Subject: Single-column palletizing robot, 100 a year

Hello,

We equip feed mills and carton packers. Many of them still stack by hand because a large robot fits neither their hall nor their budget. Please design us a four-axis single-column palletizing robot. We would take 100 a year and need a build cost of at most 14,000 euro each. The control cabinet and the gripper are ours.

It must carry 50 kg, gripper included. The gripper flange must reach from 0.7 to 1.6 m from the robot's centre line, and work from 550 to 1,950 mm above the floor. The arm must swing through at least 280° to serve a conveyor and two pallets. Cartons of up to 600 x 400 mm must be turned to build interlocked layers. We need six cycles a minute, 16 hours a day. A cycle is 120° out and back, four vertical moves of 0.5 m, and half a second each to grip and release. Repeatability of ±1 mm is enough.

Ceilings allow 3.3 m. The foot may cover 850 x 850 mm of floor, and the robot may weigh 1,000 kg, which is what our hoists lift.

The gripper bolts to an ISO 9409-1-100-6-M8 flange. It needs air at 6 bar, and two inputs and two outputs at 24 V, close to the wrist. The halls supply three-phase 380 V, 5 kW.

The air is full of flour and cardboard dust. If the power fails, the loaded arm must stay where it is. Our fitters must be able to change supply cables, motors and dust covers with the robot still bolted to the floor.

Regards,
Purchasing, packing lines

**Design reasoning**

## What six cycles a minute ask of the axes

I set 90°/s with 0.6 s ramps for the slew, and 1 m/s with 0.4 s ramps for the lift. Two turns of 120° take 2 x (1.33 + 0.6) = 3.9 s, four lifts 4 x (0.5 + 0.4) = 3.6 s, and the gripper 1 s. That is 8.5 s, or 7.1 cycles a minute.

I estimate 104 kg for the carriage with its inner link and 41 kg for the forearm with its flange. With the load, 195 kg hangs on the lift. The static tilting moment at the slew axis is about 1.9 kN m, or 2.4 kN m while lifting off at 2.5 m/s².

## Where the reach and the height come from

| Question | Taken | Alternative | Why it loses |
|---|---|---|---|
| Reach | Column slews; rigid inner link, then an elbow | Fixed column with a shoulder on the carriage | The column blocks much of the 280°, and another drive rides on the lift |
| | | Radial slide | 0.9 m of travel leaves a boom swinging out behind |
| Lift | Rack and pinion | Ball screw | A 32 mm screw 1.9 m long is limited to about 1,100 rpm by whirling, so 1 m/s needs over 50 mm of lead |
| Balance | Partial counterweight | None | 195 x 9.81 = 1,910 N exceeds the motor's continuous 1,600 N |
| Slew | Cycloidal reducer with its own bearings | Toothed slewing ring | 0.2 mm of play at 200 mm radius becomes 1.6 mm at 1.6 m, most of the ±1 mm band |
| Structure | Welded plate and tube | Castings | Patterns for a 2.5 m column are spread over only 100 a year |

The elbow stands 880 mm from the slew axis and the wrist 905 mm further, so the reach is 1,785 mm. At ±140° of elbow the flange comes in to 611 mm. All rotary axes are vertical, so none holds the load up against gravity.

## Turning a 2.5 m column without play

The 50 kg load contributes 50 x 1.785² = 159 kg m². I allow as much again for arm, column and rotors. Reaching 90°/s in 0.6 s then takes 320 x 2.6 = 840 N m. A 2 kW servo gives 6.4 x 144 x 0.8 = 737 N m, rated at 700 and 2,100 peak. The reducer is rated 1,960 N m, to which the drive is limited, and 8.8 kN m of tilt.

The ratio comes from 22 and 88 teeth of module 2 and a 35:1 reducer. Because the motor rides on the output, the total is 4 x 36 = 144. Tooth play of 0.2 mm at 88 mm radius, divided by 36, is 0.11 mm at the flange.

The motor stands 110 mm off centre. That leaves the axis free for a 52 mm cable tube, in which the power and signal trunks and the air line twist 165° each way.

## Lifting with one modest motor

Fifteen steel plates, 192 x 190 x 375 mm in all, weigh 107 kg. They leave 88 kg, or 860 N, for the rack. Accelerating 302 kg at 2.5 m/s² adds 755 N. The rotor adds about 250 N. The 1,865 N is well below the 3,000 N to which the drive is limited, and the root mean square, √(860² + 1,005² x 3.2/8.5) = 1,060 N, below the 6.4 x 10 x 0.9 / 0.036 = 1,600 N that the motor gives continuously, so the slew's servo serves here too.

Two size 30 rails stand 190 mm apart, with blocks 364 mm apart. Their length of 2,280 mm covers 1,700 mm of range, 90 mm of overrun and cushioning, and 461 mm over the blocks. Bellows cover rails and rack. A jack screw sets the pinion to the rack, and a lubricator feeds a felt brush on the pinion.

The motor's 16 N m brake holds 16 x 10 / 0.036 = 4.4 kN. That holds the loaded arm even with both chains gone.

## An arm sized by stiffness

The column tube is 250 x 150 x 8 mm. Through its cable ports near the foot, 2.4 kN m gives about 18 N/mm², without counting the side plates. The inner link is 100 x 120 x 6 mm and the forearm 100 x 80 x 5 mm. Closed tubes take the twist when the elbow is bent.

The elbow has 750 W through 105:1, giving 200 N m rated and 600 peak. Its tilt is about 0.6 kN m static against 1.66. Its reducer is rated 412 N m, to which the drive is limited. While the slew ramps, the elbow must hold up to about 350 N m, centrifugal pull included; slew ramps of 0.4 s would raise that to about 480, which is why they last 0.6 s. The elbow's own ramps must fall between the slew's, where centrifugal pull adds up to 140 N m, so I limit them to about 4 rad/s².

A 50 kg carton of 600 x 400 mm has 2.2 kg m². Turning it at 250°/s after 0.4 s takes 24 N m. The wrist's 50:1 strain wave set is rated 39 N m.

## Pieces for 100 robots a year

| Family | Material | Process and what it asks |
|---|---|---|
| Base plates, column's side and head plates, ribs | S235 | Laser-cut flat, welded, stress relieved; seats machined afterwards |
| Column, link and forearm tubes | S355 | Sawn from hollow section, coped where they meet hubs |
| Hubs, wrist housing | S355 | Turned; bearing and reducer seats finished after welding |
| Gear housing, turntable, carriage plate | S355 | Cut from plate and milled |
| Covers | DC01, 2 mm | Laser-cut and folded |
| Gears | 16MnCr5 | Hobbed, case-hardened, bores ground |
| Drive hub, cable tube, washers | C45 | Turned |
| Motor adapters | 6061-T6 | Turned or milled, drilled and tapped |
| Counterweight shoes | Acetal | Milled; they run on greased steel bars |

Servos, reducers, rails, rack, chains, bellows, cable carrier and shock absorbers are bought.

## Cables that fitters can part

Supply enters through a removable plate in the pedestal. Leads cross to the carriage in a carrier of 125 mm bend radius, and cross the elbow in a 28 mm hose that arches 320 mm above the link. Six couplers behind a hand hole in the inner link let the forearm come off with only its earth wire to unscrew and draw out. Gripper air and signals end in one socket on the forearm, 172 mm from the wrist axis.

## Building and servicing

The slew unit goes on the base, then the column with its rails. The counterweight enters from the rear and rests on two M12 parking bolts until the chains are on. Carriage, arm, lift drive, cables and covers follow. The bellows peel off hook-and-loop tape. Each motor comes out by its own flange screws; for the slew's, the two trunks that cross above it are disconnected first. The counterweight is parked before the lift motor is taken off, because the lift's brake goes with it.

## Check against the brief

- **Payload 50 kg:** met by calculation for slew, lift and wrist, over the whole reach. The elbow's ramps, staggered and limited as above, take about 4 x 59 + 140 = 376 of 412 N m on estimated masses; the forearm must be weighed first.
- **Reach 0.7 to 1.6 m:** met, 0.611 to 1.785 m.
- **Flange height:** met, 480 to 2,180 mm.
- **Slew 280°:** met, 330°.
- **Turning cartons:** met, ±180°.
- **Six cycles a minute:** 7.1 calculated if the elbow turns at most 30°, all that fits between the slew's ramps. Longer moves must be timed against the 1.5 s left; to be tested.
- **16 hours a day:** slew torque averages 840 x √(2.4/8.5) = 450 N m (root mean square) against 700. The elbow's 350 x √(2.4/8.5) = 186 N m leaves little of its 200 for its own ramps; these and weld fatigue must be worked out, and life tested.
- **±1 mm:** to be tested, once the reducers' play is added up. There are no encoders on the outputs, so wear in a reducer goes unseen.
- **Height and foot:** met, 2,990 mm and 760 x 760 mm.
- **1,000 kg:** estimated at 850 to 900 kg; to be weighed.
- **Tool flange:** met for bolts, recess and pin; the rim is 136 mm and must be turned to the standard's 125.
- **Air and 24 V signals:** met, 172 mm from the wrist axis.
- **380 V, 5 kW:** the motors add up to 5.15 kW but do not all run at rated power together; to be tested.
- **Dust:** not met yet; the sealing is to be tested. Flour in the air can also explode, so motors, brakes, switches, connectors and a case round the bare junction board and terminals must be approved for explosive dust, in the class that the halls' zone asks. The buyer has to name that zone; the parts will cost more, and whether they fit and the motors give the same torque must be checked.
- **Power failure:** met at rest, 4.4 kN of lift brake against 1,910 N. In mid-turn the brakes can put 16 x 144 = 2,300 N m on the slew's reducer and 125 on the wrist's, above their 1,960 and 98; unless the makers allow this for emergency stops, weaker brakes or a ramp on stored power must be worked out.
- **Service on the anchors:** met for supply cables, motors and bellows.
- **14,000 euro:** not costed; quotes are needed before release. Weldments, the shared 2 kW servo, the rack and the missing output encoders serve it.

Crashes, limits and upkeep:

- A full-speed slew crash bends the stop post, which must then be renewed but is welded on. It has to become a bolted one.
- A downward lift crash with the motor at its own peak of 4,800 N for the whole stroke would give 98 + 77 + 192 = 367 J, and the motor's rotor would add about 50 J. That is more than the 390 J of the shock absorber. The lift's drive is therefore limited to 3,000 N, which brings the crash down to 98 + 77 + 120 + 50 = 345 J and still covers a normal lift.
- The wrist has no hard stop, so an overrun can tear the gripper's hose. It needs one, or a monitored limit in the cabinet.
- Peak motor torque at slew, elbow and wrist, 2,100, 600 and about 150 N m, exceeds the 1,960, 412 and 98 N m that their reducers may take, so the drives are limited to these. The cabinet is the buyer's, so the limits protect the robot only once they are set there, as motor torques: 17 N m for the slew, 12 N m for the lift, 4.9 N m for the elbow and 2.4 N m for the wrist. The buyer has yet to agree.
- The chains are oiled by hand, and shortened by two links after 20 mm of wear.

Open points, not yet in the model that follows; they hold up its release:

- Electrical parts fit for flour dust.
- Tool flange's rim, bolted stop post, wrist stop.

design.py (build123d, millimetres) builds the pieces and their assembly, and ends with product, the parts list, where each made piece names the folder of its shop programs. Its other words: bodies: what moves as one, the first standing still; joins: how the copies of a body hold; joints: a tree, each at 0 in the pose drawn; stops: copies that meet at the end of a range; couples: gears, screws, belts and cables; cables: drawn only; order: each copy with the way it comes from, and how far; show: about six seconds of the product at work; stands: false if it is held, hung or bolted down; mounted: what a wall, door or bench holds; slings: cloth or cord fast to two bodies; bends: pressed aside as the other moves; carries: the load of its use; yearly: how many are made in a year; spec: the ratings, loads, sizes and flows of such a product; drives: what moves each axis; tools: tool points with their payload; unit: two parts of one bought reducer or screw. Part 1 of 5:

FILE: design.py
"""Four-axis single-column palletizing robot, 50 kg: slew, lift, elbow and wrist."""
import math
from collections import namedtuple

from build123d import *


# Metric threads, by diameter
PITCH = {3: 0.5, 4: 0.7, 5: 0.8, 6: 1, 8: 1.25, 10: 1.5, 12: 1.75, 16: 2}
TAP_DRILL = {3: 2.5, 4: 3.3, 5: 4.2, 6: 5, 8: 6.8, 10: 8.5, 12: 10.2}
CLEAR = {3: 3.4, 4: 4.5, 5: 5.5, 6: 6.6, 8: 9, 10: 11, 12: 13.5, 16: 17.5}
SINK = {5: 10, 6: 11, 8: 15, 10: 18, 12: 20}
CAP_HEAD = {3: (5.5, 2.5), 4: (7, 3), 5: (8.5, 4), 6: (10, 5), 8: (13, 6), 10: (16, 8), 12: (18, 10)}  # across, key
BUTTON_HEAD = {4: (7.6, 2.5), 5: (9.5, 3), 6: (10.5, 4)}
NUT = {6: (10, 5.2), 12: (18, 6), 16: (24, 14.8), 18: (24, 4), 24: (30, 8)}  # flats, height; M12, M18 and M24 are thin lock nuts
FINE = 1.5  # pitch of glands and panel sockets
FIT = 0.04  # comes off every spigot
EDGE = 0.5  # lead-in chamfer
DOWEL_D, DOWEL_L, DOWEL_DEEP = 10, 24, 12
DOWEL_SEAT = DOWEL_D - 0.02  # the side that a dowel is pressed into
DOWEL_TIP, DOWEL_TAPER, DIAMOND = 8, 3, (8, 15)  # the second pin of a joint is relieved to this rhombus
GAUGE_D, GAUGE_DEEP, GAUGE_AT = 4, 6, 7  # a two-pin gauge enters a hole on each side of a joint only at its zero
FIXTURE_HOLE = 6.8  # for the screws of the milling fixture
THIN_CORD, THIN_GROOVE_W, THIN_GROOVE_H = 2, 2.8, 1.6  # O-rings on spigots and flanges, squeezed 20%

# Axes
HEIGHT = 2990
ELBOW_X, FOREARM = -880, 905
WRIST_X = ELBOW_X - FOREARM
SLEW_RANGE, LIFT_RANGE, ELBOW_RANGE, WRIST_RANGE = [-75, 255], [-810, 890], [-140, 140], [-180, 180]
OVERTRAVEL, OVERRUN = 3, 5  # from each end of the lift's range to its switch, and to its shock absorber

# Parallel keys, DIN 6885 A
Key = namedtuple("Key", "w h length in_shaft in_hub")
KEY_5, KEY_6, KEY_10 = Key(5, 5, 20, 3, 2.3), Key(6, 6, 25, 3.5, 2.8), Key(10, 8, 40, 5, 3.3)
KEY_END = 3  # from the shaft's end to its keyway

# Servos: flange on z = 0, shaft down; power and signal are each socket's (radius, height)
Servo = namedtuple("Servo", "side flange body length cap pilot pilot_h pcd screw shaft shaft_l end_screw key bore bearing power signal plug")
Plug = namedtuple("Plug", "d length thread")
LARGE_PLUG, SMALL_PLUG, ENCODER_PLUG, SOCKET_L = Plug(30, 50, 23), Plug(20, 40, 17), Plug(20, 28, 17), 8
MAIN_SERVO = Servo(130, 14, 200, 227, 88, 110, 6, 145, 8, 22, 55, 8, KEY_6, 116, (30, 62, 16), (70, 122), (57, 213), LARGE_PLUG)
ELBOW_SERVO = Servo(80, 8, 110, 145, 70, 70, 3, 90, 6, 19, 35, 6, KEY_6, 70, (25, 47, 12), (52, 60), (36, 130), SMALL_PLUG)
WRIST_SERVO = ELBOW_SERVO._replace(shaft=14, shaft_l=30, end_screw=5, key=KEY_5, bearing=(20, 42, 12))
SHOULDER = 2  # a shaft's shoulder stands this far out of its pilot
SHOULDER_PLAY = 1  # from that shoulder to a reducer's input, which runs in bearings of its own

# Single-stage cycloidal reducers: flange seat on z = 0, output up; a sealed unit has a skirt for the seals of its input side
Cyclo = namedtuple("Cyclo", "od flange pcd count screw pilot depth neck neck_h out_d out_h out_pcd out_count out_screw bore frame bearing_w disc_w pin pin_pcd shaft ratio skirt")
SLEW_UNIT = Cyclo(347, 22, 322, 16, 12, 280, 30, 300, 56, 250, 61, 212, 12, 12, 268, 232, 18, 16, 30, 186, 100, 35, 10)
ELBOW_UNIT = Cyclo(159, 20, 147, 16, 6, 135, 22, 135, 35, 118, 41, 90, 8, 10, 127, 108, 10, 11, 14, 86, 35, 105, 0)
CYCLO_PINS, CYCLO_THROW, CYCLO_CAM, CYCLO_LIP, CYCLO_COLLAR = 8, 1.5, 8, 2, 6
CYCLO_SEAL_W, INPUT_SEAL_OD = 8, 120
RECESS = 3  # depth of the centring recesses
MILLED_PLAY = 0.15  # in the two large milled seats of the slew reducer
SEAT_BORE, NECK_RECESS = SLEW_UNIT.pilot + MILLED_PLAY, SLEW_UNIT.out_d + MILLED_PLAY

# Base
FLOOR, FLOOR_T, FLOOR_WINDOW = 760, 25, 400  # window
ANCHOR_D, ANCHOR_AT = 22, (290, 345)  # for M20 anchors
PEDESTAL, PEDESTAL_CUT, PEDESTAL_T, PEDESTAL_Z, PEDESTAL_HOLE = 540, 58, 20, 170, 286
WALL_W, WALL_T, WALL_OUT = 380, 12, 265
WALL_H = PEDESTAL_Z - PEDESTAL_T - FLOOR_T
CORNER_W, CORNER_OUT = 88, 313
INLET_Z, INLETS = 85, {"power": 70, "signal": 0, "air": -70}
INLET_PLATE, INLET_T, INLET_WINDOW, INLET_HOLES = (240, 92), 6, (200, 60), (220, 72)
GLAND_THREAD, AIR_THREAD = 32, 16
SEAT_T, RUN_OUT = 20, 16  # the tap runs out into holes in the pedestal's top
SLEW_Z = PEDESTAL_Z + SEAT_T
STOP_R, STOP_Z, STOP_ANGLE = 202, 212, 14  # the lug meets a buffer this many degrees before the post
POST_W, POST_H, POST_T = 42, 90, 20
Buffer = namedtuple("Buffer", "d h thread stud")
SLEW_BUFFER, ELBOW_BUFFER, WEIGHT_BUFFER = Buffer(40, 20, 8, 9), Buffer(25, 40, 8, 10), Buffer(30, 40, 8, 14)  # polyurethane

# Slew drive
NECK_D, NECK_H, NECK_BORE = 310, 60, 184
NECK_Z = SLEW_Z + SLEW_UNIT.out_h - RECESS
NECK_DOWELS, SLEW_DOWEL = [(-64, -111), (-64, 111)], (-SLEW_UNIT.out_pcd / 2, 0)
PINION_POCKET_D, PINION_POCKET_H = 56, 48
LOWER_RING, UPPER_RING, RING_BEND = 190, 212, 8  # O-rings by their bore, both inside the bolt circle
NIPPLE_H, NIPPLE_THREAD, NIPPLE_STUD, NIPPLE_FLATS = 40, 6, 5.5, 7  # DIN 71412 A
NIPPLE = [(1.25, 3), (1.25, -NIPPLE_STUD), (2.4, -NIPPLE_STUD), (3, -4.9), (3, 3), (2.45, 4.4), (2.45, 5.8), (3.25, 6.8), (3.25, 7.9), (1.6, 10.5), (0, 10.5), (0, 3)]
DISC_D, DISC_T, DISC_PCD, DISC_BOLTS, DISC_SINK = 500, 24, 456, 12, 13
DISC_DOWELS = [(0, -DISC_PCD / 2), (0, DISC_PCD / 2)]
FLANGE_RING, DUCT_RING, DUCT_RING_Z = 116.8, 56.8, -10  # O-rings by their bore
TABLE_Z = NECK_Z + NECK_H
FOOT_Z = TABLE_Z + DISC_T
FOOT_WINDOW, FOOT_HOLE = 140, 100
Gear = namedtuple("Gear", "module teeth face hub length")
CENTRE_GEAR, SLEW_PINION, LIFT_PINION = Gear(2, 88, 24, 0, 24), Gear(2, 22, 28, 36, 48), Gear(3, 24, 31, 56, 54)
PRESSURE_ANGLE, BACKLASH = 20, 0.1
SLEW_MOTOR_X = CENTRE_GEAR.module * (CENTRE_GEAR.teeth + SLEW_PINION.teeth) / 2
CENTRE_GEAR_Z, INPUT_D, INPUT_BORE, INPUT_PCD, INPUT_SCREWS = 278, 114, 70, 98, 6
GEAR_WEB, GEAR_RIM = 17, 120
GEAR_RING = 76  # an O-ring inside the centre gear's bolt circle keeps the grease out of the input's bore
WASHER_D, WASHER_T = 38, 4
DUCT_BORE, DUCT_L, DUCT_FLANGE, DUCT_FLANGE_T, DUCT_PCD = 52, 185, 84, 5, 72
CLAMP_L, IN_DUCT = 25, {"power": (20, 9, 9), "signal": (16, 9, -12), "air": (10, -14, 0)}  # diameter, x and y
Ring = namedtuple("Ring", "d od w")
DUCT_SEAL, ELBOW_SEAL, WRIST_SEAL = Ring(60, 80, 8), Ring(35, 52, 7), Ring(75, 95, 10)  # DIN 3760 A
DUCT_D, DUCT_SEAL_Z = DUCT_SEAL.d - FIT, CENTRE_GEAR_Z + GEAR_WEB - DUCT_SEAL.w
DUCT_NOSE, DUCT_NOSE_ANGLE = 56, 20  # a cone to DIN 3760 leads the cable tube through its seal's lip
DUCT_TRACK, DUCT_RELIEF_D, DUCT_RELIEF_W = 20, 59.4, 2  # the width that is hardened under that seal, and the grinding relief at the flange
LUG_W, LUG_DEEP, LUG_H, LUG_Z, LUG_STEP, LUG_LEG = 50, 90, 114, 192, 48, 58  # depth
LUG_SCREWS, LUG_SINK = (262, 294), 17
LUG_SEAT, LUG_PLAY, LUG_R, LUG_SLOT_R = 130, 0.1, 7, 6.5  # the lug is let into the gear housing, so that its screws take no shear

# Column
COLUMN_X, COLUMN_D, COLUMN_W, COLUMN_WALL, COLUMN_R = -70, 150, 250, 8, 12  # wall
COLUMN_Z = FOOT_Z + DISC_T
FRONT_X, BACK_X, SIDE_Y = COLUMN_X - COLUMN_D / 2, COLUMN_X + COLUMN_D / 2, COLUMN_W / 2
HOOD_H, HEAD_T = 105, 10
TOP_Z = HEIGHT - HOOD_H
HEAD_Z = TOP_Z - HEAD_T
COLUMN_L = HEAD_Z - COLUMN_Z
ARCH_D, ARCH_H, PORT_D, PORT_Y, PORT_Z, EXIT_Z = 80, 32, 60, 80, 420, 1230  # cable ways
SIDE_T, SIDE_FRONT, SIDE_BACK, SEAM_X, SEAM_Z = 6, 3.5, 208, 11, (740, 2772)
RIB_T, RIB_TIP = 10, 4
FOOT_RIB_W, FOOT_RIB_H, FOOT_RIB_X = 70, 495, (-100, -20, 140)
TRUNNION_D, TRUNNION_Z, TRUNNION_Y = 40, 2488, (-230, 180)  # far end
WEIGHT_X, PARK_Z, PARK_DEEP = 108, 1100, 20  # two M12 bolts through the bosses at this height park the counterweight for service
BOSS_D, BOSS_H, BOSS_THREAD, BOSSES = 28, 14, 12, [(WEIGHT_X, TRUNNION_Z), (-62, 1557), (WEIGHT_X, PARK_Z)]

# Covers
SHEET_T, BEND_R = 2, 3
COVER_FRONT, COVER_BACK, COVER_Z, COVER_SCREW_X = 186, 238, 684, 197
COVER_SCREW_Z = [825 + 400 * k for k in range(6)]
BULGE = [(211, 359), (211, 388), (285, 455), (285, 580), (211, 657), (235, 681)]  # middle of the sheet, as x and z
BULGE_SCREW_Z = [400, 630]
HOOD_L, HOOD_W, HOOD_TOP, HOOD_SKIRT, HOOD_FOOT = 288, 200, 160, 40, 22
HOOD_SCREWS = [(x, y) for x in (-157, 157) for y in (-70, 70)]

# Lift guides and rack
RAIL_Y, RAIL_Z, RAIL_L, RAIL_W, RAIL_H, RAIL_WAIST, RAIL_PITCH, RAIL_HEAD, RAIL_SINK = 95, 490, 2280, 28, 26, 20.5, 80, 14, 12
RAIL_END = 20  # from each end to the first hole, as size 30 rails are sold
RAIL_HOLES = list(range(RAIL_END, RAIL_L, RAIL_PITCH))
BLOCK_W, BLOCK_L, BLOCK_STEEL, BLOCK_H, BLOCK_GAP, BLOCK_HOLES, BLOCK_THREAD, BLOCK_SPAN = 60, 97.4, 70, 45, 6, 40, 10, 364
BLOCK_PORT_AT, BLOCK_PORT = 42, Ring(3, 10, 2)  # the grease port on top of an end cap, with its sealing ring
PAD_T, PAD_BAR, PAD_OUT, PAD_IN, RACK_PAD_IN = 15, 20, 132, 72, 32
SEAT_X = FRONT_X - PAD_T
FILLER_W, FILLER_L, FILLER_T = 30, 104, 12  # keep fingers out above and below the pads
RACK_Y = LIFT_PINION.module * LIFT_PINION.teeth / 2
RACK_FACE, RACK_BACK, RACK_TEETH, RACK_BELOW, RACK_HOLE_Y, RACK_SINK = 30, 26, 196, 93, 52, 9
RACK_PITCH = math.pi * LIFT_PINION.module
RACK_HOLE_Z = [960 + 150 * k for k in range(12)]
GUIDE_IN, GUIDE_OUT, GUIDE_LIP, GUIDE_SCREW_Y = 112, 174, 24, 122
GUIDE_SCREW_Z = [590 + 416 * k for k in range(6)]

# Carriage and lift drive
CARRIAGE_Z, CARRIAGE_H, CARRIAGE_W, CARRIAGE_T = 1590, 470, 340, 24
CARRIAGE_BACK = SEAT_X - BLOCK_H
CARRIAGE_X = CARRIAGE_BACK - CARRIAGE_T
CARRIAGE_MID = CARRIAGE_BACK - CARRIAGE_T / 2
CARRIAGE_LOW, CARRIAGE_TOP = CARRIAGE_Z - CARRIAGE_H / 2, CARRIAGE_Z + CARRIAGE_H / 2
CHEEK_W, CHEEK_T, CHEEK_HOLES = 60, 6, (-210, -20, 20, 210)
LIFT_Z = 1745
GEARBOX_SIDE, GEARBOX_FLANGE, GEARBOX_BODY, GEARBOX_L, GEARBOX_PCD = 115, 12, 104, 107, 130
GEARBOX_PILOT, GEARBOX_PILOT_H, GEARBOX_SHAFT, GEARBOX_SHAFT_L, GEARBOX_RATIO = 110, 12, 32, 67, 10
GEARBOX_SPIGOT, GEARBOX_REAR_PCD, GEARBOX_HUB, GEARBOX_BEARING, GEARBOX_BEARING_Z = 60, 84, 44, (40, 80, 18), (-8, 16)
SUN_D, SUN_COLLAR, PLANET_D, PLANET_Z, PLANET_W = 10, 54, 40, 48, 22
GEARBOX_WALL = PLANET_Z + PLANET_W + 3  # the rear wall, in which the sun's hub is located both ways, begins here
LIFT_ADAPTER_T = 36
LIFT_MOTOR_X = CARRIAGE_X - GEARBOX_L - LIFT_ADAPTER_T
STRIKER_Y, STRIKER_H, STRIKER_SCREWS = (-62, 28), 30, (-50, -32, 0)
BUFFER_X, BUFFER_Y = -186, -44
ABSORBER_THREAD, ABSORBER_BODY, ABSORBER_ROD, ABSORBER_STROKE, ABSORBER_BUTTON, ABSORBER_OUT = 24, 100, 8, 40, 20, 50
SHELF_W, SHELF_D, SHELF_T, SHELF_BEHIND = 40, 60, 40, (10, 55)  # behind each absorber's nose
LOW_STOP_Z, HIGH_STOP_Z = CARRIAGE_LOW + LIFT_RANGE[0] - OVERRUN, CARRIAGE_TOP + LIFT_RANGE[1] + OVERRUN
SENSOR, SENSOR_HOLES, SENSOR_SINK, SENSOR_PORT, SENSOR_GAP = (40, 26, 12), 30, 4, 10, 4  # the gap is half of its range
SENSOR_LEAD = 6  # a switch opens when the striker's edge is this far short of its middle
SENSOR_Z = (CARRIAGE_LOW + LIFT_RANGE[0] - OVERTRAVEL - SENSOR_LEAD, CARRIAGE_TOP + LIFT_RANGE[1] + OVERTRAVEL + SENSOR_LEAD)
STRIKER_D = FRONT_X - SENSOR[2] - SENSOR_GAP - CARRIAGE_BACK
LUBRICATOR_D, LUBRICATOR_H, LUBRICATOR_STUD = 32, 110, 14
Fitting = namedtuple("Fitting", "flats h thread stud bore")
GREASE_OUTLET, RELIEF_VALVE = Fitting(17, 14, 12, 12, 4), Fitting(8, 6, NIPPLE_THREAD, 6, 2.5)
BRUSH, BRUSH_BELOW, BRUSH_HOLES, BRUSH_THREAD, BRUSH_SINK, TUFT, TUFT_AT = (30, 22, 43), 64, 18, 10, 6, (10, 16, 28), 28
MESH_TRAVEL, MESH_BLOCK, MESH_HOLES, JACK_D, JACK_L, JACK_HEAD = 1, (20, 50, 16), 32, 6, 60, 4  # the gearbox slides toward the rack to set the backlash

# Bellows
BELLOWS_X, BELLOWS_W, BELLOWS_D, BELLOWS_Z = -233, 338, 63, 386
PLEATS, PLEAT, CLOTH = 44, 22, 0.8
FRAME_W, FRAME_SCREW_Y = 26, (-130, 130)
TRAY_X, TRAY_T, TRAY_TAB, TRAY_SCREWS = -237, 5, (200, 45), [(-70, 415), (70, 415)]

# Counterweight and its chains
CHAIN_D, CHAIN_Y, CHAIN_X = 11, 14, -188
WHEEL_TREAD, WHEEL_D, WHEEL_W, WHEEL_GROOVE, WHEEL_BORE, WHEEL_H = 56, 70, 56, 14, 36, 39
CHAIN_R = (WHEEL_TREAD + CHAIN_D + 1) / 2
WHEEL_X, WHEEL_Z = (CHAIN_X + CHAIN_R, WEIGHT_X - CHAIN_R), (TOP_Z + WHEEL_H, HEAD_Z - WHEEL_H)  # the chains drop on the weight's centre
CHAIN_SLOPE = math.atan2(WHEEL_Z[0] - WHEEL_Z[1], WHEEL_X[1] - WHEEL_X[0])
CHAIN_SLOTS, CHAIN_SLOT_W = [(CHAIN_X, 24), (54, 68)], 52  # middle and length
AXLE_D, AXLE_L, BEARING_OD, BEARING_W, BEARING_SPLIT, SPACER_D, SPACER_T = 20, 100, 42, 12, 27, 26, 4
STAND_X, HANGER_X, STAND_H, STAND_T, STAND_CUT = (-180, 10), (20, 100), 64, 12, 16
HANGER_SCREW_X = (30, 60)
WHEEL_SEAT = BEARING_OD - 0.02  # N7, for the turning outer rings of 6004 bearings
END_PLAY = 0.4  # on each face of a welded stand
STAND_Y = WHEEL_W / 2 + SPACER_T + END_PLAY
HANGER_SCREWS = [(x, s * (STAND_Y + STAND_T / 2)) for x in HANGER_SCREW_X for s in (-1, 1)]
BARREL_D, BARREL_PITCH, BARREL_L, BARREL_X, HEAD_PORT_Y = 18, 1, 45, (-80, -20), 85  # a broken-chain switch in each stand, three diameters apart
BARREL_Z = [WHEEL_Z[0] + CHAIN_R / math.cos(CHAIN_SLOPE) - (x - WHEEL_X[0]) * math.tan(CHAIN_SLOPE) for x in BARREL_X]
HEAD_PORTS = list(zip(BARREL_X, (-HEAD_PORT_Y, HEAD_PORT_Y)))
CLIP_GROOVE, CLIP_T, CLIP_SLOT, CLIP_BACK, CLIP_LUG, CLIP_GAP, CLIP_HOLE = 19, 1.2, 1.3, 2.6, 4, 3.6, 2  # DIN 471
WEIGHT_Z, WEIGHT_D, WEIGHT_W, WEIGHT_END, SLAB_T, SLABS = 1520, 192, 190, 25, 25, 13
WEIGHT_TOP = WEIGHT_Z + 2 * WEIGHT_END + SLABS * SLAB_T
TIE_D, TIE_SPAN, TIE_L, SLAB_HOLE, TIE_NUT_COLLAR = 16, 120, 425, 20, (22.6, 19.6)
BAR_W, BAR_T, BAR_Z, BAR_L = 25, 20, 570, 2225  # from ledge to ledge, so that the shoes cannot leave them
LEDGE_L, LEDGE_W, LEDGE_T, LEDGE_Y, LEDGE_HOLES = 160, 50, 15, 82, 120
SHOE_W, SHOE_D, SHOE_T, SHOE_Y, SHOE_HOLES, SHOE_PLAY, SHOE_RELIEF, SHOE_SLEEVE = 70, (-16, 29), 15, 82, 44, 1, 6.5, 14
SHOE_FLOAT = 1.5  # to the face of each bar; after stress relief the side plates are set to a gauge, within 1 over both bars
SLEEVE_BORE, SLEEVE_FLANGE, SLEEVE_L = 8.4, 20, SHOE_T + 2
ANCHOR_THREAD, ANCHOR_STUD, ANCHOR_OUT, ANCHOR_HEAD, ANCHOR_PIN = 12, 45, (26, 21), (20, 30), 20  # 20 of take-up at the carriage; then the chain loses two links

# Junction, under the rear bulge
JUNCTION_X, JUNCTION_Z, JUNCTION_H, JUNCTION_T, JUNCTION_LEG = 244, 490, 100, 4, 62
BOARD_W, BOARD_H, BOARD_T, BOARD_Y, BOARD_HOLES, BOARD_HOLE, STANDOFF = 104, 80, 1.6, -52, (94, 70), 3.2, 8
BOARD_SOCKETS = {"trunk": (-2, 32.5), "24 V trunk": (27, 32.5), "slew encoder": (-32.5, 33), "lift encoder": (-32.5, -33), "elbow encoder": (-11, -33), "wrist encoder": (10.5, -33),
                 "gripper": (32, -33), "low switch": (-15, -19), "high switch": (0, -19), "near switch": (15, -19), "far switch": (30, -19)}
CELL_AT, CELL_PEGS, CELL_PEG = (-28, 14), [(2.75, 6), (49.25, -6)], 2.65  # AA holder
TERMINALS, TERMINAL_Y, TERMINAL_HOLES, TERMINAL_FOOT = (70, 50, 34), 58, 84, 4

# Earth points of base, inner link and forearm
TAG_W, TAG_T, TAG_END, TAG_HOLE, TAG_BARREL, TAG_WASHER = 8.5, 1.7, 15.75, 5.3, Ring(3.1, 4.8, 7), Ring(5.3, 10, 1)
BASE_EARTH, LINK_EARTH, FORE_EARTH_X, EARTH_PORT_X = (35, -12), (-85, 0), -1280, -1200

# Cable carrier and elbow hose
CARRIER_X, CARRIER_Y, CARRIER_R, CARRIER_BEND_Z, CARRIER_T, CARRIER_W = -310, 228, 125, 2217, 48, 76
FIXED_X, FIXED_Z, MOVING_Z = CARRIER_X + 2 * CARRIER_R, 1360, 1640
BRACKET_T, BRACKET_LEG, BRACKET_END, BRACKET_HALF, BRACKET_WINDOW, BRACKET_HOLES = 5, 85, 278, 52, 46, (30, 70)
END_H, END_WALL, END_HOLES = 36, 5, 80
HOSE_D, HOSE_X, HOSE_TOP = 28, (-715, -1065), 1905
GLAND_D, GLAND_H, GLAND_BORE, GLAND_STUD = 36, 10, 25, 8
GROMMET_T, GRIP_LIP = 1.5, 4
Lane = namedtuple("Lane", "d u v")  # a cable's diameter and its place in the bundle
LANES = {"lift power": Lane(10, 0, 12), "elbow power": Lane(8, -12, 0), "wrist power": Lane(8, 12, 0), "air": Lane(10, 0, 0), "link earth": Lane(4, -13, 9),
         "lift encoder": Lane(6, 12, 12), "elbow encoder": Lane(6, -12, -12), "wrist encoder": Lane(6, 12, -12), "gripper": Lane(6, 0, -12), "forearm earth": Lane(4, -9, 13)}

# Inner link
LINK_Z, LINK_W, LINK_H, LINK_WALL, LINK_R = 1525, 100, 120, 6, 9  # wall
ROOT, ROOT_T = 300, 19
ROOT_X = CARRIAGE_X - ROOT_T
ROOT_BOLTS = [(a * y, b * z) for y, z in ((95, 110), (128, 62)) for a in (-1, 1) for b in (-1, 1)]
ROOT_DOWELS = [(-120, 0), (120, 0)]
LINK_RIB_L, LINK_RIB_H, LINK_RIB_Y, LINK_RIB_Z = 290, 84, 35, 30
RIB_SLOT, RIB_SLOT_AT = (56, 14), (58, 20)
LINK_SLOT, LINK_SLOT_X = (110, 44), -405
LINK_PORT = 46
HATCH, HATCH_R, HATCH_COVER, HATCH_HOLES, LINK_HATCH_X, FORE_HATCH_X = (120, 60), 12, (150, 80), (136, 66), -620, -1630  # hand holes
COUPLER_X, COUPLER_PLATE, COUPLER_D, COUPLER_H, COUPLER_THREAD, COUPLER_STUD = -600, (88, 56, 5), 20, 36, 16, 18
COUPLERS = {"elbow power": (25, 13), "gripper": (0, 13), "elbow encoder": (-25, 13), "wrist encoder": (0, -13), "wrist power": (-25, -13), "air": (25, -13)}
HUB_D, HUB_Z, HUB_TOP, HUB_SLOPE, HUB_SLOPE_X = 180, 1448, 1587, 17, 60
HUB_BORE, HUB_SEAT, HUB_LEDGE, HUB_PORT, HUB_PORT_Z = 162, 1483, 1514, 30, 1558
ELBOW_MOTOR_Z, ADAPTER_SPIGOT, ADAPTER_BORE, ADAPTER_SCREWS = 1533, 8, 40, 8
ELBOW_RING, OUTPUT_RING, ELBOW_NIPPLE, ELBOW_RELIEF = 131.8, 60, (0, -56), (0, 56)
PAD_BLOCK, PAD_BLOCK_X, PAD_BUFFER_X = (50, 40, 25), 120, 108  # the forearm's post meets each buffer in its middle

# Forearm
FORE_Z, FORE_W, FORE_H, FORE_WALL, FORE_R = 1393, 100, 80, 5, 8  # wall
FORE_TOP = FORE_Z + FORE_H / 2
FORE_HUB_Z, FORE_HUB_H = 1345, 100
FORE_HUB_BORE, FORE_HUB_WEB, LID_D, LID_PCD = 140, 22, 168, 154
OUTPUT_DOWEL, FORE_FIXTURE, WEB_RELIEF, WEB_RELIEF_H = (ELBOW_UNIT.out_pcd / 2, 0), 131, 40, 2
FORE_RIB_T, FORE_RIB_L, FORE_RIB_ROOT = 8, 250, (36, 86)
STRAP_L, STRAP_W = 320, 70
FORE_POST, FORE_POST_H, FORE_POST_R = 24, 30, 125  # the post goes on down through both walls
OUTLET_X, VALVE_X, VALVE_Y = -1613, -1328, (-20, 20)
LEAD_PORT, LEAD_X, LEAD_Y, EARTH_PORT = 22, 88, (0, 27), 12  # a lead's coupler plug passes its port

# Wrist
WRIST_D, WRIST_Z, WRIST_TOP, WRIST_BORE = 140, 1313, 1445, 126
WRIST_MOTOR_Z, WRIST_LEDGE, SPLINE_Z, RELIEF_D, RELIEF_Z, CUP_BORE = 1408, 1382, 1378, 92, 1355, 66
WRIST_ADAPTER_PCD, WRIST_ADAPTER_ROOM, WRIST_SINK = 114, (100, 13), 7
SPLINE_D, SPLINE_W, SPLINE_PCD, SPLINE_SCREWS, WAVE_D, WAVE_HUB, WAVE_FLOOR, WRIST_RATIO = 85, 10, 75, 12, 63.5, 25, 3, 50  # size 25
CUP_L, CUP_WALL, CUP_BOSS, CUP_BOSS_T, CUP_HOLE, CUP_PCD, CUP_SCREWS, CUP_THREAD = 22, 1, 40, 5, 20, 30, 8, 6
CUP_STEM, CUP_RELIEF = 46, 2  # the drive hub is wider round its threads, and clears the cup's diaphragm
ROLLER_BORE, ROLLER_OD, ROLLER_W, ROLLER_PITCH, ROLLER_V, ROLLER_PCD, ROLLER_SCREWS = 55, 120, 15, 85, 4, (65, 105), 8
RETAINER_T, RETAINER_BORE, RETAINER_LIP, DRIVE_HUB_D, DRIVE_HUB_T, SPIGOT_H = 13, 78, 2, 76, 6, 6
ROLLER_Z = WRIST_Z + RETAINER_T
TOOL_Z, TOOL_D, TOOL_T = 1290, 136, 20
TOOL_PCD, TOOL_THREAD, TOOL_RECESS, TOOL_RECESS_H, TOOL_DOWEL = 100, 8, 63, 6, 8  # ISO 9409-1-100-6-M8

ABOVE = (Align.CENTER, Align.CENTER, Align.MIN)
BELOW = (Align.CENTER, Align.CENTER, Align.MAX)
SIDES = (-1, 1)


# Places: each turns a piece's z toward the named side; on the four walls its y stays upright.

def up(x=0, y=0, z=0):
    return Location((x, y, z))


def down(x=0, y=0, z=0):
    return Location(Plane((x, y, z), (1, 0, 0), (0, 0, -1)))


def front(x=0, y=0, z=0):
    return Location(Plane((x, y, z), (0, -1, 0), (-1, 0, 0)))


def rear(x=0, y=0, z=0):
    return Location(Plane((x, y, z), (0, 1, 0), (1, 0, 0)))


def near(x=0, y=0, z=0):
    return Location(Plane((x, y, z), (1, 0, 0), (0, -1, 0)))


def far(x=0, y=0, z=0):
    return Location(Plane((x, y, z), (-1, 0, 0), (0, 1, 0)))


def both_sides(x, y, z):
    return [near(x, -y, z), far(x, y, z)]


def ring(pcd, count, z=0, start=0):
    """Points on a bolt circle."""
    angles = [math.radians(start + 360 * k / count) for k in range(count)]
    return [(pcd / 2 * math.cos(a), pcd / 2 * math.sin(a), z) for a in angles]


def corners(pcd, z=0):
    return ring(pcd, 4, z, 45)


def grid(dx, dy, z=0):
    return [(a * dx / 2, b * dy / 2, z) for a in SIDES for b in SIDES]


def pair(dx, z=0):
    return [(a * dx / 2, 0, z) for a in SIDES]


def level(points, z):
    return [(x, y, z) for x, y in points]


def at(place, points):
    return [place * Pos(*p) for p in points]


# Features, cut from the current locations down into the piece

def hole(d, depth):
    Cylinder(d / 2, depth, align=BELOW, mode=Mode.SUBTRACT)


def blind_thread(d, depth):
    hole(d, depth)
    hole(TAP_DRILL[d], depth + 3 * PITCH[d])


def sunk_hole(d, depth, sink):
    hole(CLEAR[d], depth)
    hole(SINK[d], sink)


def blind_dowel_hole():
    hole(DOWEL_SEAT, DOWEL_DEEP)
    hole(DOWEL_D - 0.3, DOWEL_DEEP + 2)


def gauge_hole(d, z):
    """In the far side of a round piece of that diameter."""
    with Locations(far(0, d / 2, z)):
        hole(GAUGE_D, GAUGE_DEEP)


def hand_hole(wall):
    add(rounded_plate(HATCH, HATCH_R, -wall), mode=Mode.SUBTRACT)
    with Locations(grid(*HATCH_HOLES)):
        hole(4, wall)


def face_groove(bore):
    with Locations(down()):
        add(sleeve(bore + THIN_CORD - THIN_GROOVE_W, bore + THIN_CORD + THIN_GROOVE_W, THIN_GROOVE_H), mode=Mode.SUBTRACT)


def spigot_groove(bore, z):
    with Locations((0, 0, z - THIN_GROOVE_W / 2)):
        add(sleeve(bore, bore + 2 * THIN_CORD, THIN_GROOVE_W), mode=Mode.SUBTRACT)


def hub_keyway(shaft, key, z, length):
    with Locations((0, 0, z)):
        Box(shaft / 2 + key.in_hub, key.w, length, align=(Align.MIN, Align.CENTER, Align.MIN), mode=Mode.SUBTRACT)


def key_seat(shaft, shaft_l, key):
    """Where a key lies in a shaft that points down."""
    return rear(shaft / 2 - key.in_shaft, 0, KEY_END + key.length / 2 - shaft_l)


# Sketches

def eased(points):
    """A half section (r, z), anticlockwise, with a lead-in chamfer on each outside corner."""
    out = []
    for before, here, after in zip(points[-1:] + points, points, points[1:] + points[:1]):
        a, b = Vector(here) - Vector(before), Vector(after) - Vector(here)
        if here[0] and a.cross(b).Z > 0 and min(a.length, b.length) > 2.5 * EDGE:
            out += [tuple(Vector(here) + way.normalized() * EDGE)[:2] for way in (-a, b)]
        else:
            out.append(here)
    return out


def stepped(outside, inside=None, z=0):
    """The half section of a round piece that starts at z; outside and inside are rising steps (diameter, up to z)."""
    def wall(steps):
        starts = [z] + [top for _, top in steps]
        return [(d / 2, h) for (d, top), low in zip(steps, starts) for h in (low, top)]
    return wall(outside) + wall(inside or [(0, outside[-1][1])])[::-1]


def half_section(points):
    with BuildSketch(Plane.XZ) as section:
        Polygon(*points, align=None)
    return section.sketch


def folded(path, thickness):
    """The section of a sheet that is folded along its middle line."""
    with BuildSketch() as section:
        with BuildLine():
            FilletPolyline(*path, radius=bend_radius(thickness) + thickness / 2)
        trace(line_width=thickness)
    return section.sketch


def bend_radius(thickness):
    return BEND_R * thickness / SHEET_T


def toothed(gear):
    """An involute spur gear with a tooth on +x."""
    pitch_r = gear.module * gear.teeth / 2
    base, tip, root = pitch_r * math.cos(math.radians(PRESSURE_ANGLE)), pitch_r + gear.module, pitch_r - 1.25 * gear.module
    blend, step = 0.42 * gear.module, 2 * math.pi / gear.teeth

    def involute(r):
        angle = math.acos(min(base / r, 1))
        return math.tan(angle) - angle

    def half(r):
        return step / 4 - BACKLASH / (2 * pitch_r) + involute(pitch_r) - involute(r)

    low, mid = root + blend, pitch_r - 0.3 * gear.module
    flank = [(root, half(low) + blend / root), (root + 0.3 * blend, half(low) + 0.3 * blend / root)]
    flank += [(r, half(r)) for r in (low, (low + mid) / 2, mid, (mid + tip) / 2, tip)]
    tooth = [(r, -a) for r, a in flank] + [(tip, 0)] + flank[::-1] + [(root, step / 2)]
    points = [(r * math.cos(a + k * step), r * math.sin(a + k * step)) for k in range(gear.teeth) for r, a in tooth]
    points.append(points[0])
    return Face(Wire([Edge.make_three_point_arc(*points[k:k + 3]) for k in range(0, len(points) - 1, 2)]))


def turned(points):
    with BuildPart() as piece:
        revolve(half_section(points), Axis.Z)
    return piece.part


def sleeve(bore, outside, length):
    return turned(stepped([(outside, length)], [(bore, length)]))


def rounded_plate(size, r, thickness):
    with BuildPart() as plate:
        with BuildSketch():
            RectangleRounded(*size, r)
        extrude(amount=thickness)
    return plate.part


def case_holes(unit, z):
    return ring(unit.pcd, unit.count, z, 180 / unit.count)


def output_holes(unit, z):
    return ring(unit.out_pcd, unit.out_count, z, 180 / unit.out_count)


def neck_holes(z):
    """The slew output's bolts, without the two beside the pinion."""
    return output_holes(SLEW_UNIT, z)[1:-1]


def disc_holes(z):
    return ring(DISC_PCD, DISC_BOLTS, z, 180 / DISC_BOLTS)


def wrist_adapter_holes(z):
    return ring(WRIST_ADAPTER_PCD, 4, z, 180 / ROLLER_SCREWS)


# Base

def make_floor_plate():
    with BuildPart() as plate:
        with BuildSketch():
            RectangleRounded(FLOOR, FLOOR, 4)
            Circle(FLOOR_WINDOW / 2, mode=Mode.SUBTRACT)
            for x, y in (ANCHOR_AT, ANCHOR_AT[::-1]):
                with GridLocations(2 * x, 2 * y, 2, 2):
                    Circle(ANCHOR_D / 2, mode=Mode.SUBTRACT)
        extrude(amount=FLOOR_T)
    return plate.part


def make_pedestal_wall():
    with BuildPart() as wall:
        Box(WALL_W, WALL_H, WALL_T, align=(Align.CENTER, Align.MIN, Align.MIN))
    return wall.part


def make_inlet_wall():
    with BuildPart() as wall:
        add(make_pedestal_wall())
        with BuildSketch(), Locations((0, INLET_Z - FLOOR_T)):
            RectangleRounded(*INLET_WINDOW, 10)
        extrude(amount=WALL_T, mode=Mode.SUBTRACT)
        with Locations(at(up(0, INLET_Z - FLOOR_T), grid(*INLET_HOLES, WALL_T))):
            hole(5, WALL_T)
    return wall.part


def make_inlet_plate():
    """Comes off with its sockets, so that the trunks are changed with the robot on its anchors."""
    with BuildPart() as plate:
        with BuildSketch():
            RectangleRounded(*INLET_PLATE, 6)
        extrude(amount=INLET_T)
        for name, x in INLETS.items():
            with Locations((x, 0, INLET_T)):
                hole(AIR_THREAD if name == "air" else GLAND_THREAD, INLET_T)
        with Locations(grid(*INLET_HOLES, INLET_T)):
            hole(CLEAR[5], INLET_T)
        with Locations((*BASE_EARTH, INLET_T)):
            hole(5, INLET_T)
    return plate.part


def make_corner_plate():
    with BuildPart() as plate:
        Box(CORNER_W, WALL_H, WALL_T, align=(Align.CENTER, Align.MIN, Align.MIN))
    return plate.part


def make_pedestal_top():
    with BuildPart() as plate:
        with BuildSketch() as outline:
            Rectangle(PEDESTAL, PEDESTAL)
            chamfer(outline.vertices(), PEDESTAL_CUT)
            Circle(PEDESTAL_HOLE / 2, mode=Mode.SUBTRACT)
            with Locations(case_holes(SLEW_UNIT, 0)):
                Circle(RUN_OUT / 2, mode=Mode.SUBTRACT)
        extrude(amount=PEDESTAL_T)
    return plate.part


def rim(builder, d, z):
    """The round edge of that diameter at that height."""
    return [e for e in builder.edges().filter_by(GeomType.CIRCLE) if abs(2 * e.radius - d) < 0.01 and abs(e.arc_center.Z - z) < 0.01]


def make_seat_ring():
    with BuildPart() as seat:
        Cylinder(SLEW_UNIT.od / 2, SEAT_T, align=ABOVE)
        Hole(SEAT_BORE / 2)
        chamfer(rim(seat, SEAT_BORE, SEAT_T), EDGE)
        with Locations(case_holes(SLEW_UNIT, SEAT_T)):
            hole(SLEW_UNIT.screw, SEAT_T)
        gauge_hole(SLEW_UNIT.od, SEAT_T - GAUGE_AT)
    return seat.part


def make_stop_post():
    """In a crash it bends at about 35 kN, before lug or reducer come to harm."""
    with BuildPart() as post:
        with BuildSketch() as outline:
            Rectangle(POST_W, POST_H, align=(Align.CENTER, Align.MIN))
            chamfer(outline.vertices().group_by(Axis.Y)[-1], 8)
        extrude(amount=POST_T)
        with Locations((0, STOP_Z - PEDESTAL_Z, POST_T)):
            hole(SLEW_BUFFER.thread, POST_T)
    return post.part


# Slew drive

def upper_ring_way(out=0):
    """The upper O-ring runs round the bore and the pinion's pocket; out is measured from its middle."""
    grown = (LOWER_RING + THIN_CORD - NECK_BORE) / 2 + RING_BEND
    with BuildSketch() as way:
        Circle(NECK_BORE / 2 + grown)
        with Locations(Location((SLEW_MOTOR_X, 0), 180)):
            Circle(PINION_POCKET_D / 2 + grown)
        offset(amount=out - RING_BEND)
    return way.sketch


def make_gear_housing():
    with BuildPart() as neck:
        with BuildSketch():
            Circle(NECK_D / 2)
            with Locations((0, -LUG_SEAT)):
                RectangleRounded(LUG_W + LUG_PLAY, LUG_DEEP, LUG_SLOT_R, align=(Align.CENTER, Align.MAX), mode=Mode.SUBTRACT)
            Circle(NECK_BORE / 2, mode=Mode.SUBTRACT)
        extrude(amount=NECK_H)
        with Locations(down()):
            hole(NECK_RECESS, RECESS)
        chamfer(rim(neck, NECK_RECESS, 0), EDGE)
        with Locations((SLEW_MOTOR_X, 0, NECK_H)):
            hole(PINION_POCKET_D, PINION_POCKET_H)
        with BuildSketch(Plane.XY.offset(NECK_H)):
            add(upper_ring_way(THIN_GROOVE_W / 2))
            add(upper_ring_way(-THIN_GROOVE_W / 2), mode=Mode.SUBTRACT)
        extrude(amount=-THIN_GROOVE_H, mode=Mode.SUBTRACT)
        with Locations(down(z=RECESS)):
            face_groove(LOWER_RING)
            with Locations(SLEW_DOWEL):
                blind_dowel_hole()
        with Locations(neck_holes(NECK_H)):
            hole(CLEAR[12], NECK_H)
        with Locations(level(NECK_DOWELS, NECK_H)):
            blind_dowel_hole()
        with Locations([near(0, -LUG_SEAT, z - NECK_Z) for z in LUG_SCREWS]):
            blind_thread(12, 20)
        with Locations(far(0, NECK_D / 2, NIPPLE_H), front(-NECK_D / 2, 0, NIPPLE_H)):
            hole(NIPPLE_THREAD, 10)
            hole(TAP_DRILL[NIPPLE_THREAD], NECK_D / 2)
        gauge_hole(NECK_D, GAUGE_AT)
    return neck.part


def make_slew_lug():
    """Its leg is a wedge, whose flanks meet the buffers flat."""
    angle = math.radians(STOP_ANGLE)
    flank = [((LUG_SEAT + z) * math.tan(angle) - (POST_T / 2 + SLEW_BUFFER.h) / math.cos(angle), z) for z in (LUG_STEP, LUG_DEEP)]
    with BuildPart() as lug:
        with BuildSketch(Plane.XZ.offset(-LUG_H)) as head:
            Rectangle(LUG_W, LUG_DEEP, align=(Align.CENTER, Align.MIN))
            fillet(head.vertices().group_by(Axis.Y)[0], LUG_R)
        extrude(amount=LUG_H - LUG_LEG)
        with BuildSketch(Plane.XZ.offset(-LUG_LEG)):
            Polygon(*flank, *[(-x, z) for x, z in flank[::-1]], align=None)
        extrude(amount=LUG_LEG)
        with Locations([(0, z - LUG_Z, LUG_DEEP) for z in LUG_SCREWS]):
            sunk_hole(12, LUG_DEEP, LUG_SINK)
    return lug.part


def make_turntable():
    with BuildPart() as table:
        Cylinder(DISC_D / 2, DISC_T, align=ABOVE)
        Hole(DUCT_SEAL.d / 2)
        with Locations((SLEW_MOTOR_X, 0, DISC_T)):
            hole(PINION_POCKET_D, DISC_T)
            hole(MAIN_SERVO.pilot, MAIN_SERVO.pilot_h + 1)
            with Locations(corners(MAIN_SERVO.pcd)):
                blind_thread(8, 14)
            face_groove(FLANGE_RING)
        chamfer(rim(table, MAIN_SERVO.pilot, DISC_T) + rim(table, DUCT_SEAL.d, DISC_T), EDGE)
        with Locations(neck_holes(DISC_T)):
            sunk_hole(12, DISC_T, DISC_SINK)
        with Locations(disc_holes(DISC_T)):
            hole(12, DISC_T)
        with Locations(corners(DUCT_PCD, DISC_T)):
            blind_thread(4, 9)
        with Locations([down(x, y) for x, y in NECK_DOWELS]):
            hole(DOWEL_D, DOWEL_DEEP + 2)
        with Locations(level(DISC_DOWELS, DISC_T)):
            hole(DOWEL_SEAT, DOWEL_DEEP)
    return table.part


def tip_d(gear):
    return gear.module * (gear.teeth + 2)


def gear_blank(gear, inside):
    outside = [(tip_d(gear), gear.face)] + [(gear.hub, gear.length)] * bool(gear.hub)
    return eased(stepped(outside, inside))


def cut_teeth(gear):
    with BuildSketch() as gaps:
        Circle(tip_d(gear))
        add(toothed(gear), mode=Mode.SUBTRACT)
    extrude(gaps.sketch, gear.face, mode=Mode.SUBTRACT)


CENTRE_GEAR_BORES = [(INPUT_D, RECESS), (INPUT_BORE, GEAR_WEB - DUCT_SEAL.w), (DUCT_SEAL.od, GEAR_WEB), (GEAR_RIM, CENTRE_GEAR.face)]


def make_centre_gear():
    with BuildPart() as gear:
        revolve(half_section(gear_blank(CENTRE_GEAR, CENTRE_GEAR_BORES)), Axis.Z)
        cut_teeth(CENTRE_GEAR)
        with Locations(down(z=RECESS)):
            face_groove(GEAR_RING)
        with Locations(ring(INPUT_PCD, INPUT_SCREWS, GEAR_WEB)):
            hole(CLEAR[6], GEAR_WEB)
    return gear.part


def pinion(gear, shaft, key):
    with BuildPart() as piece:
        revolve(half_section(gear_blank(gear, [(shaft, gear.length)])), Axis.Z)
        cut_teeth(gear)
        hub_keyway(shaft, key, 0, gear.length)
    return piece.part


def make_slew_pinion():
    return pinion(SLEW_PINION, MAIN_SERVO.shaft, MAIN_SERVO.key)


def make_lift_pinion():
    return pinion(LIFT_PINION, GEARBOX_SHAFT, KEY_10)


END_WASHER = eased(stepped([(WASHER_D, WASHER_T)], [(CLEAR[8], WASHER_T)]))


def make_end_washer():
    return turned(END_WASHER)


DUCT_NOSE_L = (DUCT_D - DUCT_NOSE) / 2 / math.tan(math.radians(DUCT_NOSE_ANGLE))
CABLE_TUBE = [(DUCT_NOSE / 2, -DUCT_L), (DUCT_D / 2, DUCT_NOSE_L - DUCT_L),
              *eased(stepped([(DUCT_D, 0), (DUCT_FLANGE, DUCT_FLANGE_T)], [(DUCT_BORE, DUCT_FLANGE_T)], -DUCT_L))[2:]]


def make_cable_tube():
    with BuildPart() as tube:
        revolve(half_section(CABLE_TUBE), Axis.Z)
        spigot_groove(DUCT_RING, DUCT_RING_Z)
        with Locations((0, 0, -DUCT_RELIEF_W)):
            add(sleeve(DUCT_RELIEF_D, DUCT_FLANGE, DUCT_RELIEF_W), mode=Mode.SUBTRACT)
        with Locations(corners(DUCT_PCD, DUCT_FLANGE_T)):
            hole(CLEAR[4], DUCT_FLANGE_T)
    return tube.part


# Column

def make_foot_disc():
    with BuildPart() as disc:
        with BuildSketch():
            Circle(DISC_D / 2)
            Circle(FOOT_HOLE / 2, mode=Mode.SUBTRACT)
            with Locations((SLEW_MOTOR_X, 0)):
                RectangleRounded(FOOT_WINDOW, FOOT_WINDOW, 12, mode=Mode.SUBTRACT)
        extrude(amount=DISC_T)
        with Locations(disc_holes(DISC_T)):
            sunk_hole(12, DISC_T, DISC_SINK)
        with Locations(level(DISC_DOWELS, DISC_T)):
            hole(DOWEL_D, DISC_T)
    return disc.part


def box_section(w, h, wall, r):
    with BuildSketch() as section:
        RectangleRounded(w, h, r)
        RectangleRounded(w - 2 * wall, h - 2 * wall, r - wall, mode=Mode.SUBTRACT)
    return section.sketch


COLUMN_PORTS = [*[rear(BACK_X, s * PORT_Y, PORT_Z) for s in SIDES], far(FIXED_X, SIDE_Y, EXIT_Z)]


def make_column_tube():
    with BuildPart() as tube:
        extrude(box_section(COLUMN_D, COLUMN_W, COLUMN_WALL, COLUMN_R), COLUMN_L)
        with Locations((-COLUMN_X, 0, -COLUMN_Z)):
            with Locations(rear(BACK_X, 0, COLUMN_Z + ARCH_H)):
                hole(ARCH_D, COLUMN_WALL)
            with Locations(COLUMN_PORTS):
                hole(PORT_D, COLUMN_WALL)
            with Locations(both_sides(COLUMN_X, SIDE_Y, TRUNNION_Z)):
                hole(TRUNNION_D, COLUMN_WALL)
            with Locations([front(FRONT_X, BUFFER_Y, z) for z in SENSOR_Z]):
                hole(SENSOR_PORT, COLUMN_WALL)
                with Locations(pair(SENSOR_HOLES)):
                    hole(4, COLUMN_WALL)
            with Locations([front(FRONT_X, y, z) for y, z in TRAY_SCREWS] + [far(FIXED_X, SIDE_Y, FIXED_Z - h) for h in BRACKET_HOLES]):
                hole(6, COLUMN_WALL)
    return tube.part


def pad(inner, shoulder, side, more=()):
    """A flat bar with its seats cut down beside a shoulder; side is 1 for the near pad."""
    with BuildPart() as bar:
        for (y0, y1), height in (((inner, PAD_OUT), PAD_T), (shoulder, PAD_BAR)):
            with Locations((side * (y0 + y1) / 2, 0)):
                Box(y1 - y0, RAIL_L, height, align=(Align.CENTER, Align.MIN, Align.MIN))
        with Locations([(side * RAIL_Y, h, PAD_T) for h in RAIL_HOLES] + list(more)):
            hole(8, PAD_T)
        with Locations([(side * GUIDE_SCREW_Y, z - RAIL_Z, PAD_T) for z in GUIDE_SCREW_Z]):
            hole(5, PAD_T)
    return bar.part


RAIL_SHOULDER, RACK_SHOULDER = (PAD_IN, RAIL_Y - RAIL_W / 2), (RACK_Y + RACK_BACK, PAD_IN)


def make_rail_pad():
    return pad(PAD_IN, RAIL_SHOULDER, 1)


def make_rack_pad():
    return pad(RACK_PAD_IN, RACK_SHOULDER, -1, [(-RACK_HOLE_Y, z - RAIL_Z, PAD_T) for z in RACK_HOLE_Z])


def make_pad_filler():
    with BuildPart() as bar:
        Box(FILLER_W, FILLER_L, FILLER_T, align=ABOVE)
    return bar.part


def make_side_plate():
    low, high = (z - COLUMN_Z for z in SEAM_Z)
    with BuildPart() as plate:
        with BuildSketch():
            Polygon((SIDE_FRONT, 0), (SIDE_BACK, 0), (SIDE_BACK, COLUMN_L), (SIDE_FRONT, COLUMN_L),
                    (SIDE_FRONT, high), (SEAM_X, high), (SEAM_X, low), (SIDE_FRONT, low), align=None)
        extrude(amount=SIDE_T)
        with Locations([(COVER_SCREW_X, z - COLUMN_Z, SIDE_T) for z in BULGE_SCREW_Z + COVER_SCREW_Z]):
            hole(5, SIDE_T)
        with Locations((WEIGHT_X, PARK_Z - COLUMN_Z, SIDE_T)):
            hole(CLEAR[BOSS_THREAD], SIDE_T)
    return plate.part


def gusset(length, height):
    with BuildPart() as rib:
        with BuildSketch():
            Polygon((0, 0), (length, 0), (length, RIB_TIP), (RIB_T, height), (0, height), align=None)
        extrude(amount=RIB_T / 2, both=True)
    return rib.part


def make_foot_rib():
    return gusset(FOOT_RIB_H, FOOT_RIB_W)

def make_guide_bar():
    with BuildPart() as bar:
        Box(BAR_W, BAR_T, BAR_L, align=ABOVE)
        with Locations(far(0, BAR_T / 2, PARK_Z - BAR_Z)):
            hole(CLEAR[BOSS_THREAD], BAR_T)
    return bar.part


def make_weight_ledge():
    """Ends a guide bar, and carries two of the counterweight's buffers, which stand on y = 0."""
    with BuildPart() as ledge:
        with Locations((0, SIDE_Y - SIDE_T - LEDGE_Y)):
            Box(LEDGE_L, LEDGE_W, LEDGE_T, align=(Align.CENTER, Align.MAX, Align.MAX))
        with Locations(pair(LEDGE_HOLES)):
            hole(WEIGHT_BUFFER.thread, LEDGE_T)
    return ledge.part


def make_lifting_bar():
    with BuildPart() as bar:
        Cylinder(TRUNNION_D / 2, TRUNNION_Y[1] - TRUNNION_Y[0], align=ABOVE)
    return bar.part


BOSS = eased(stepped([(BOSS_D, BOSS_H)]))


def make_lashing_boss():
    with BuildPart() as boss:
        revolve(half_section(BOSS), Axis.Z)
        Hole(BOSS_THREAD / 2)  # tapped for an eye bolt in transport
    return boss.part


def make_buffer_shelf():
    with BuildPart() as shelf:
        Box(SHELF_D, SHELF_W, SHELF_T, align=(Align.MAX, Align.CENTER, Align.MIN))
        with Locations((BUFFER_X - FRONT_X, 0, SHELF_T)):
            hole(ABSORBER_THREAD, SHELF_T)
    return shelf.part


def make_head_plate():
    half = [(COVER_BACK, SIDE_Y + SHEET_T), (SEAT_X, SIDE_Y + SHEET_T), (SEAT_X, GUIDE_OUT), (TRAY_X, GUIDE_OUT)]
    with BuildPart() as plate:
        with BuildSketch():
            Polygon(*half, *[(x, -y) for x, y in half[::-1]], align=None)
            for x, length in CHAIN_SLOTS:
                with Locations((x, 0)):
                    RectangleRounded(length, CHAIN_SLOT_W, 5, mode=Mode.SUBTRACT)
        extrude(amount=HEAD_T)
        with Locations(level(HEAD_PORTS, HEAD_T)):
            hole(SENSOR_PORT, HEAD_T)
        with Locations(level(HANGER_SCREWS, HEAD_T)):
            hole(CLEAR[6], HEAD_T)
        with Locations(at(up(COLUMN_X, 0, HEAD_T), HOOD_SCREWS)):
            hole(6, HEAD_T)
        with Locations([(CARRIAGE_MID, y, HEAD_T) for y in FRAME_SCREW_Y]):
            hole(5, HEAD_T)
    return plate.part


def wheel_cheek(ends, axle_x):
    with BuildPart() as cheek:
        with BuildSketch() as outline:
            with Locations((ends[0], 0)):
                Rectangle(ends[1] - ends[0], STAND_H, align=Align.MIN)
            chamfer(outline.vertices().group_by(Axis.Y)[-1], STAND_CUT)
        extrude(amount=STAND_T)
        with Locations((axle_x, WHEEL_H, STAND_T)):
            hole(AXLE_D, STAND_T)
    return cheek.part


def make_wheel_stand():
    """Holds a switch beside its chain, which opens when a broken chain runs off; the spare thread shows the other switch's gap."""
    with BuildPart() as stand:
        add(wheel_cheek(STAND_X, WHEEL_X[0]))
        with Locations([(x, z - TOP_Z, STAND_T) for x, z in zip(BARREL_X, BARREL_Z)]):
            hole(BARREL_D, STAND_T)
    return stand.part


def make_wheel_hanger():
    with BuildPart() as hanger:
        add(wheel_cheek(HANGER_X, WHEEL_X[1]))
        with Locations([near(x, 0, STAND_T / 2) for x in HANGER_SCREW_X]):
            blind_thread(6, 17)
    return hanger.part


def channel(leg, half, thickness):
    """The middle line of a U whose back lies on x = 0."""
    x, y = -thickness / 2, half - thickness / 2
    return [(-leg, -y), (x, -y), (x, y), (-leg, y)]


JUNCTION_FOLD = channel(JUNCTION_LEG, SIDE_Y - SIDE_T, JUNCTION_T)


def make_junction_bracket():
    with BuildPart() as bracket:
        extrude(folded(JUNCTION_FOLD, JUNCTION_T), JUNCTION_H / 2, both=True)
        with Locations(at(rear(0, BOARD_Y), grid(*BOARD_HOLES))):
            hole(3, JUNCTION_T)
        with Locations(at(rear(0, TERMINAL_Y), pair(TERMINAL_HOLES))):
            hole(4, JUNCTION_T)
    return bracket.part


def make_junction_board():
    with BuildPart() as board:
        Box(BOARD_W, BOARD_H, BOARD_T, align=ABOVE)
        with Locations(grid(*BOARD_HOLES, BOARD_T)):
            hole(BOARD_HOLE, BOARD_T)
        with Locations(at(up(*CELL_AT, BOARD_T), CELL_PEGS)):
            hole(CELL_PEG, BOARD_T)
    return board.part


# Counterweight

CHAIN_WHEEL = eased(stepped([(WHEEL_D, WHEEL_W / 2)], [(WHEEL_SEAT, BEARING_W - WHEEL_W / 2), (WHEEL_BORE, WHEEL_W / 2 - BEARING_W), (WHEEL_SEAT, WHEEL_W / 2)], -WHEEL_W / 2))
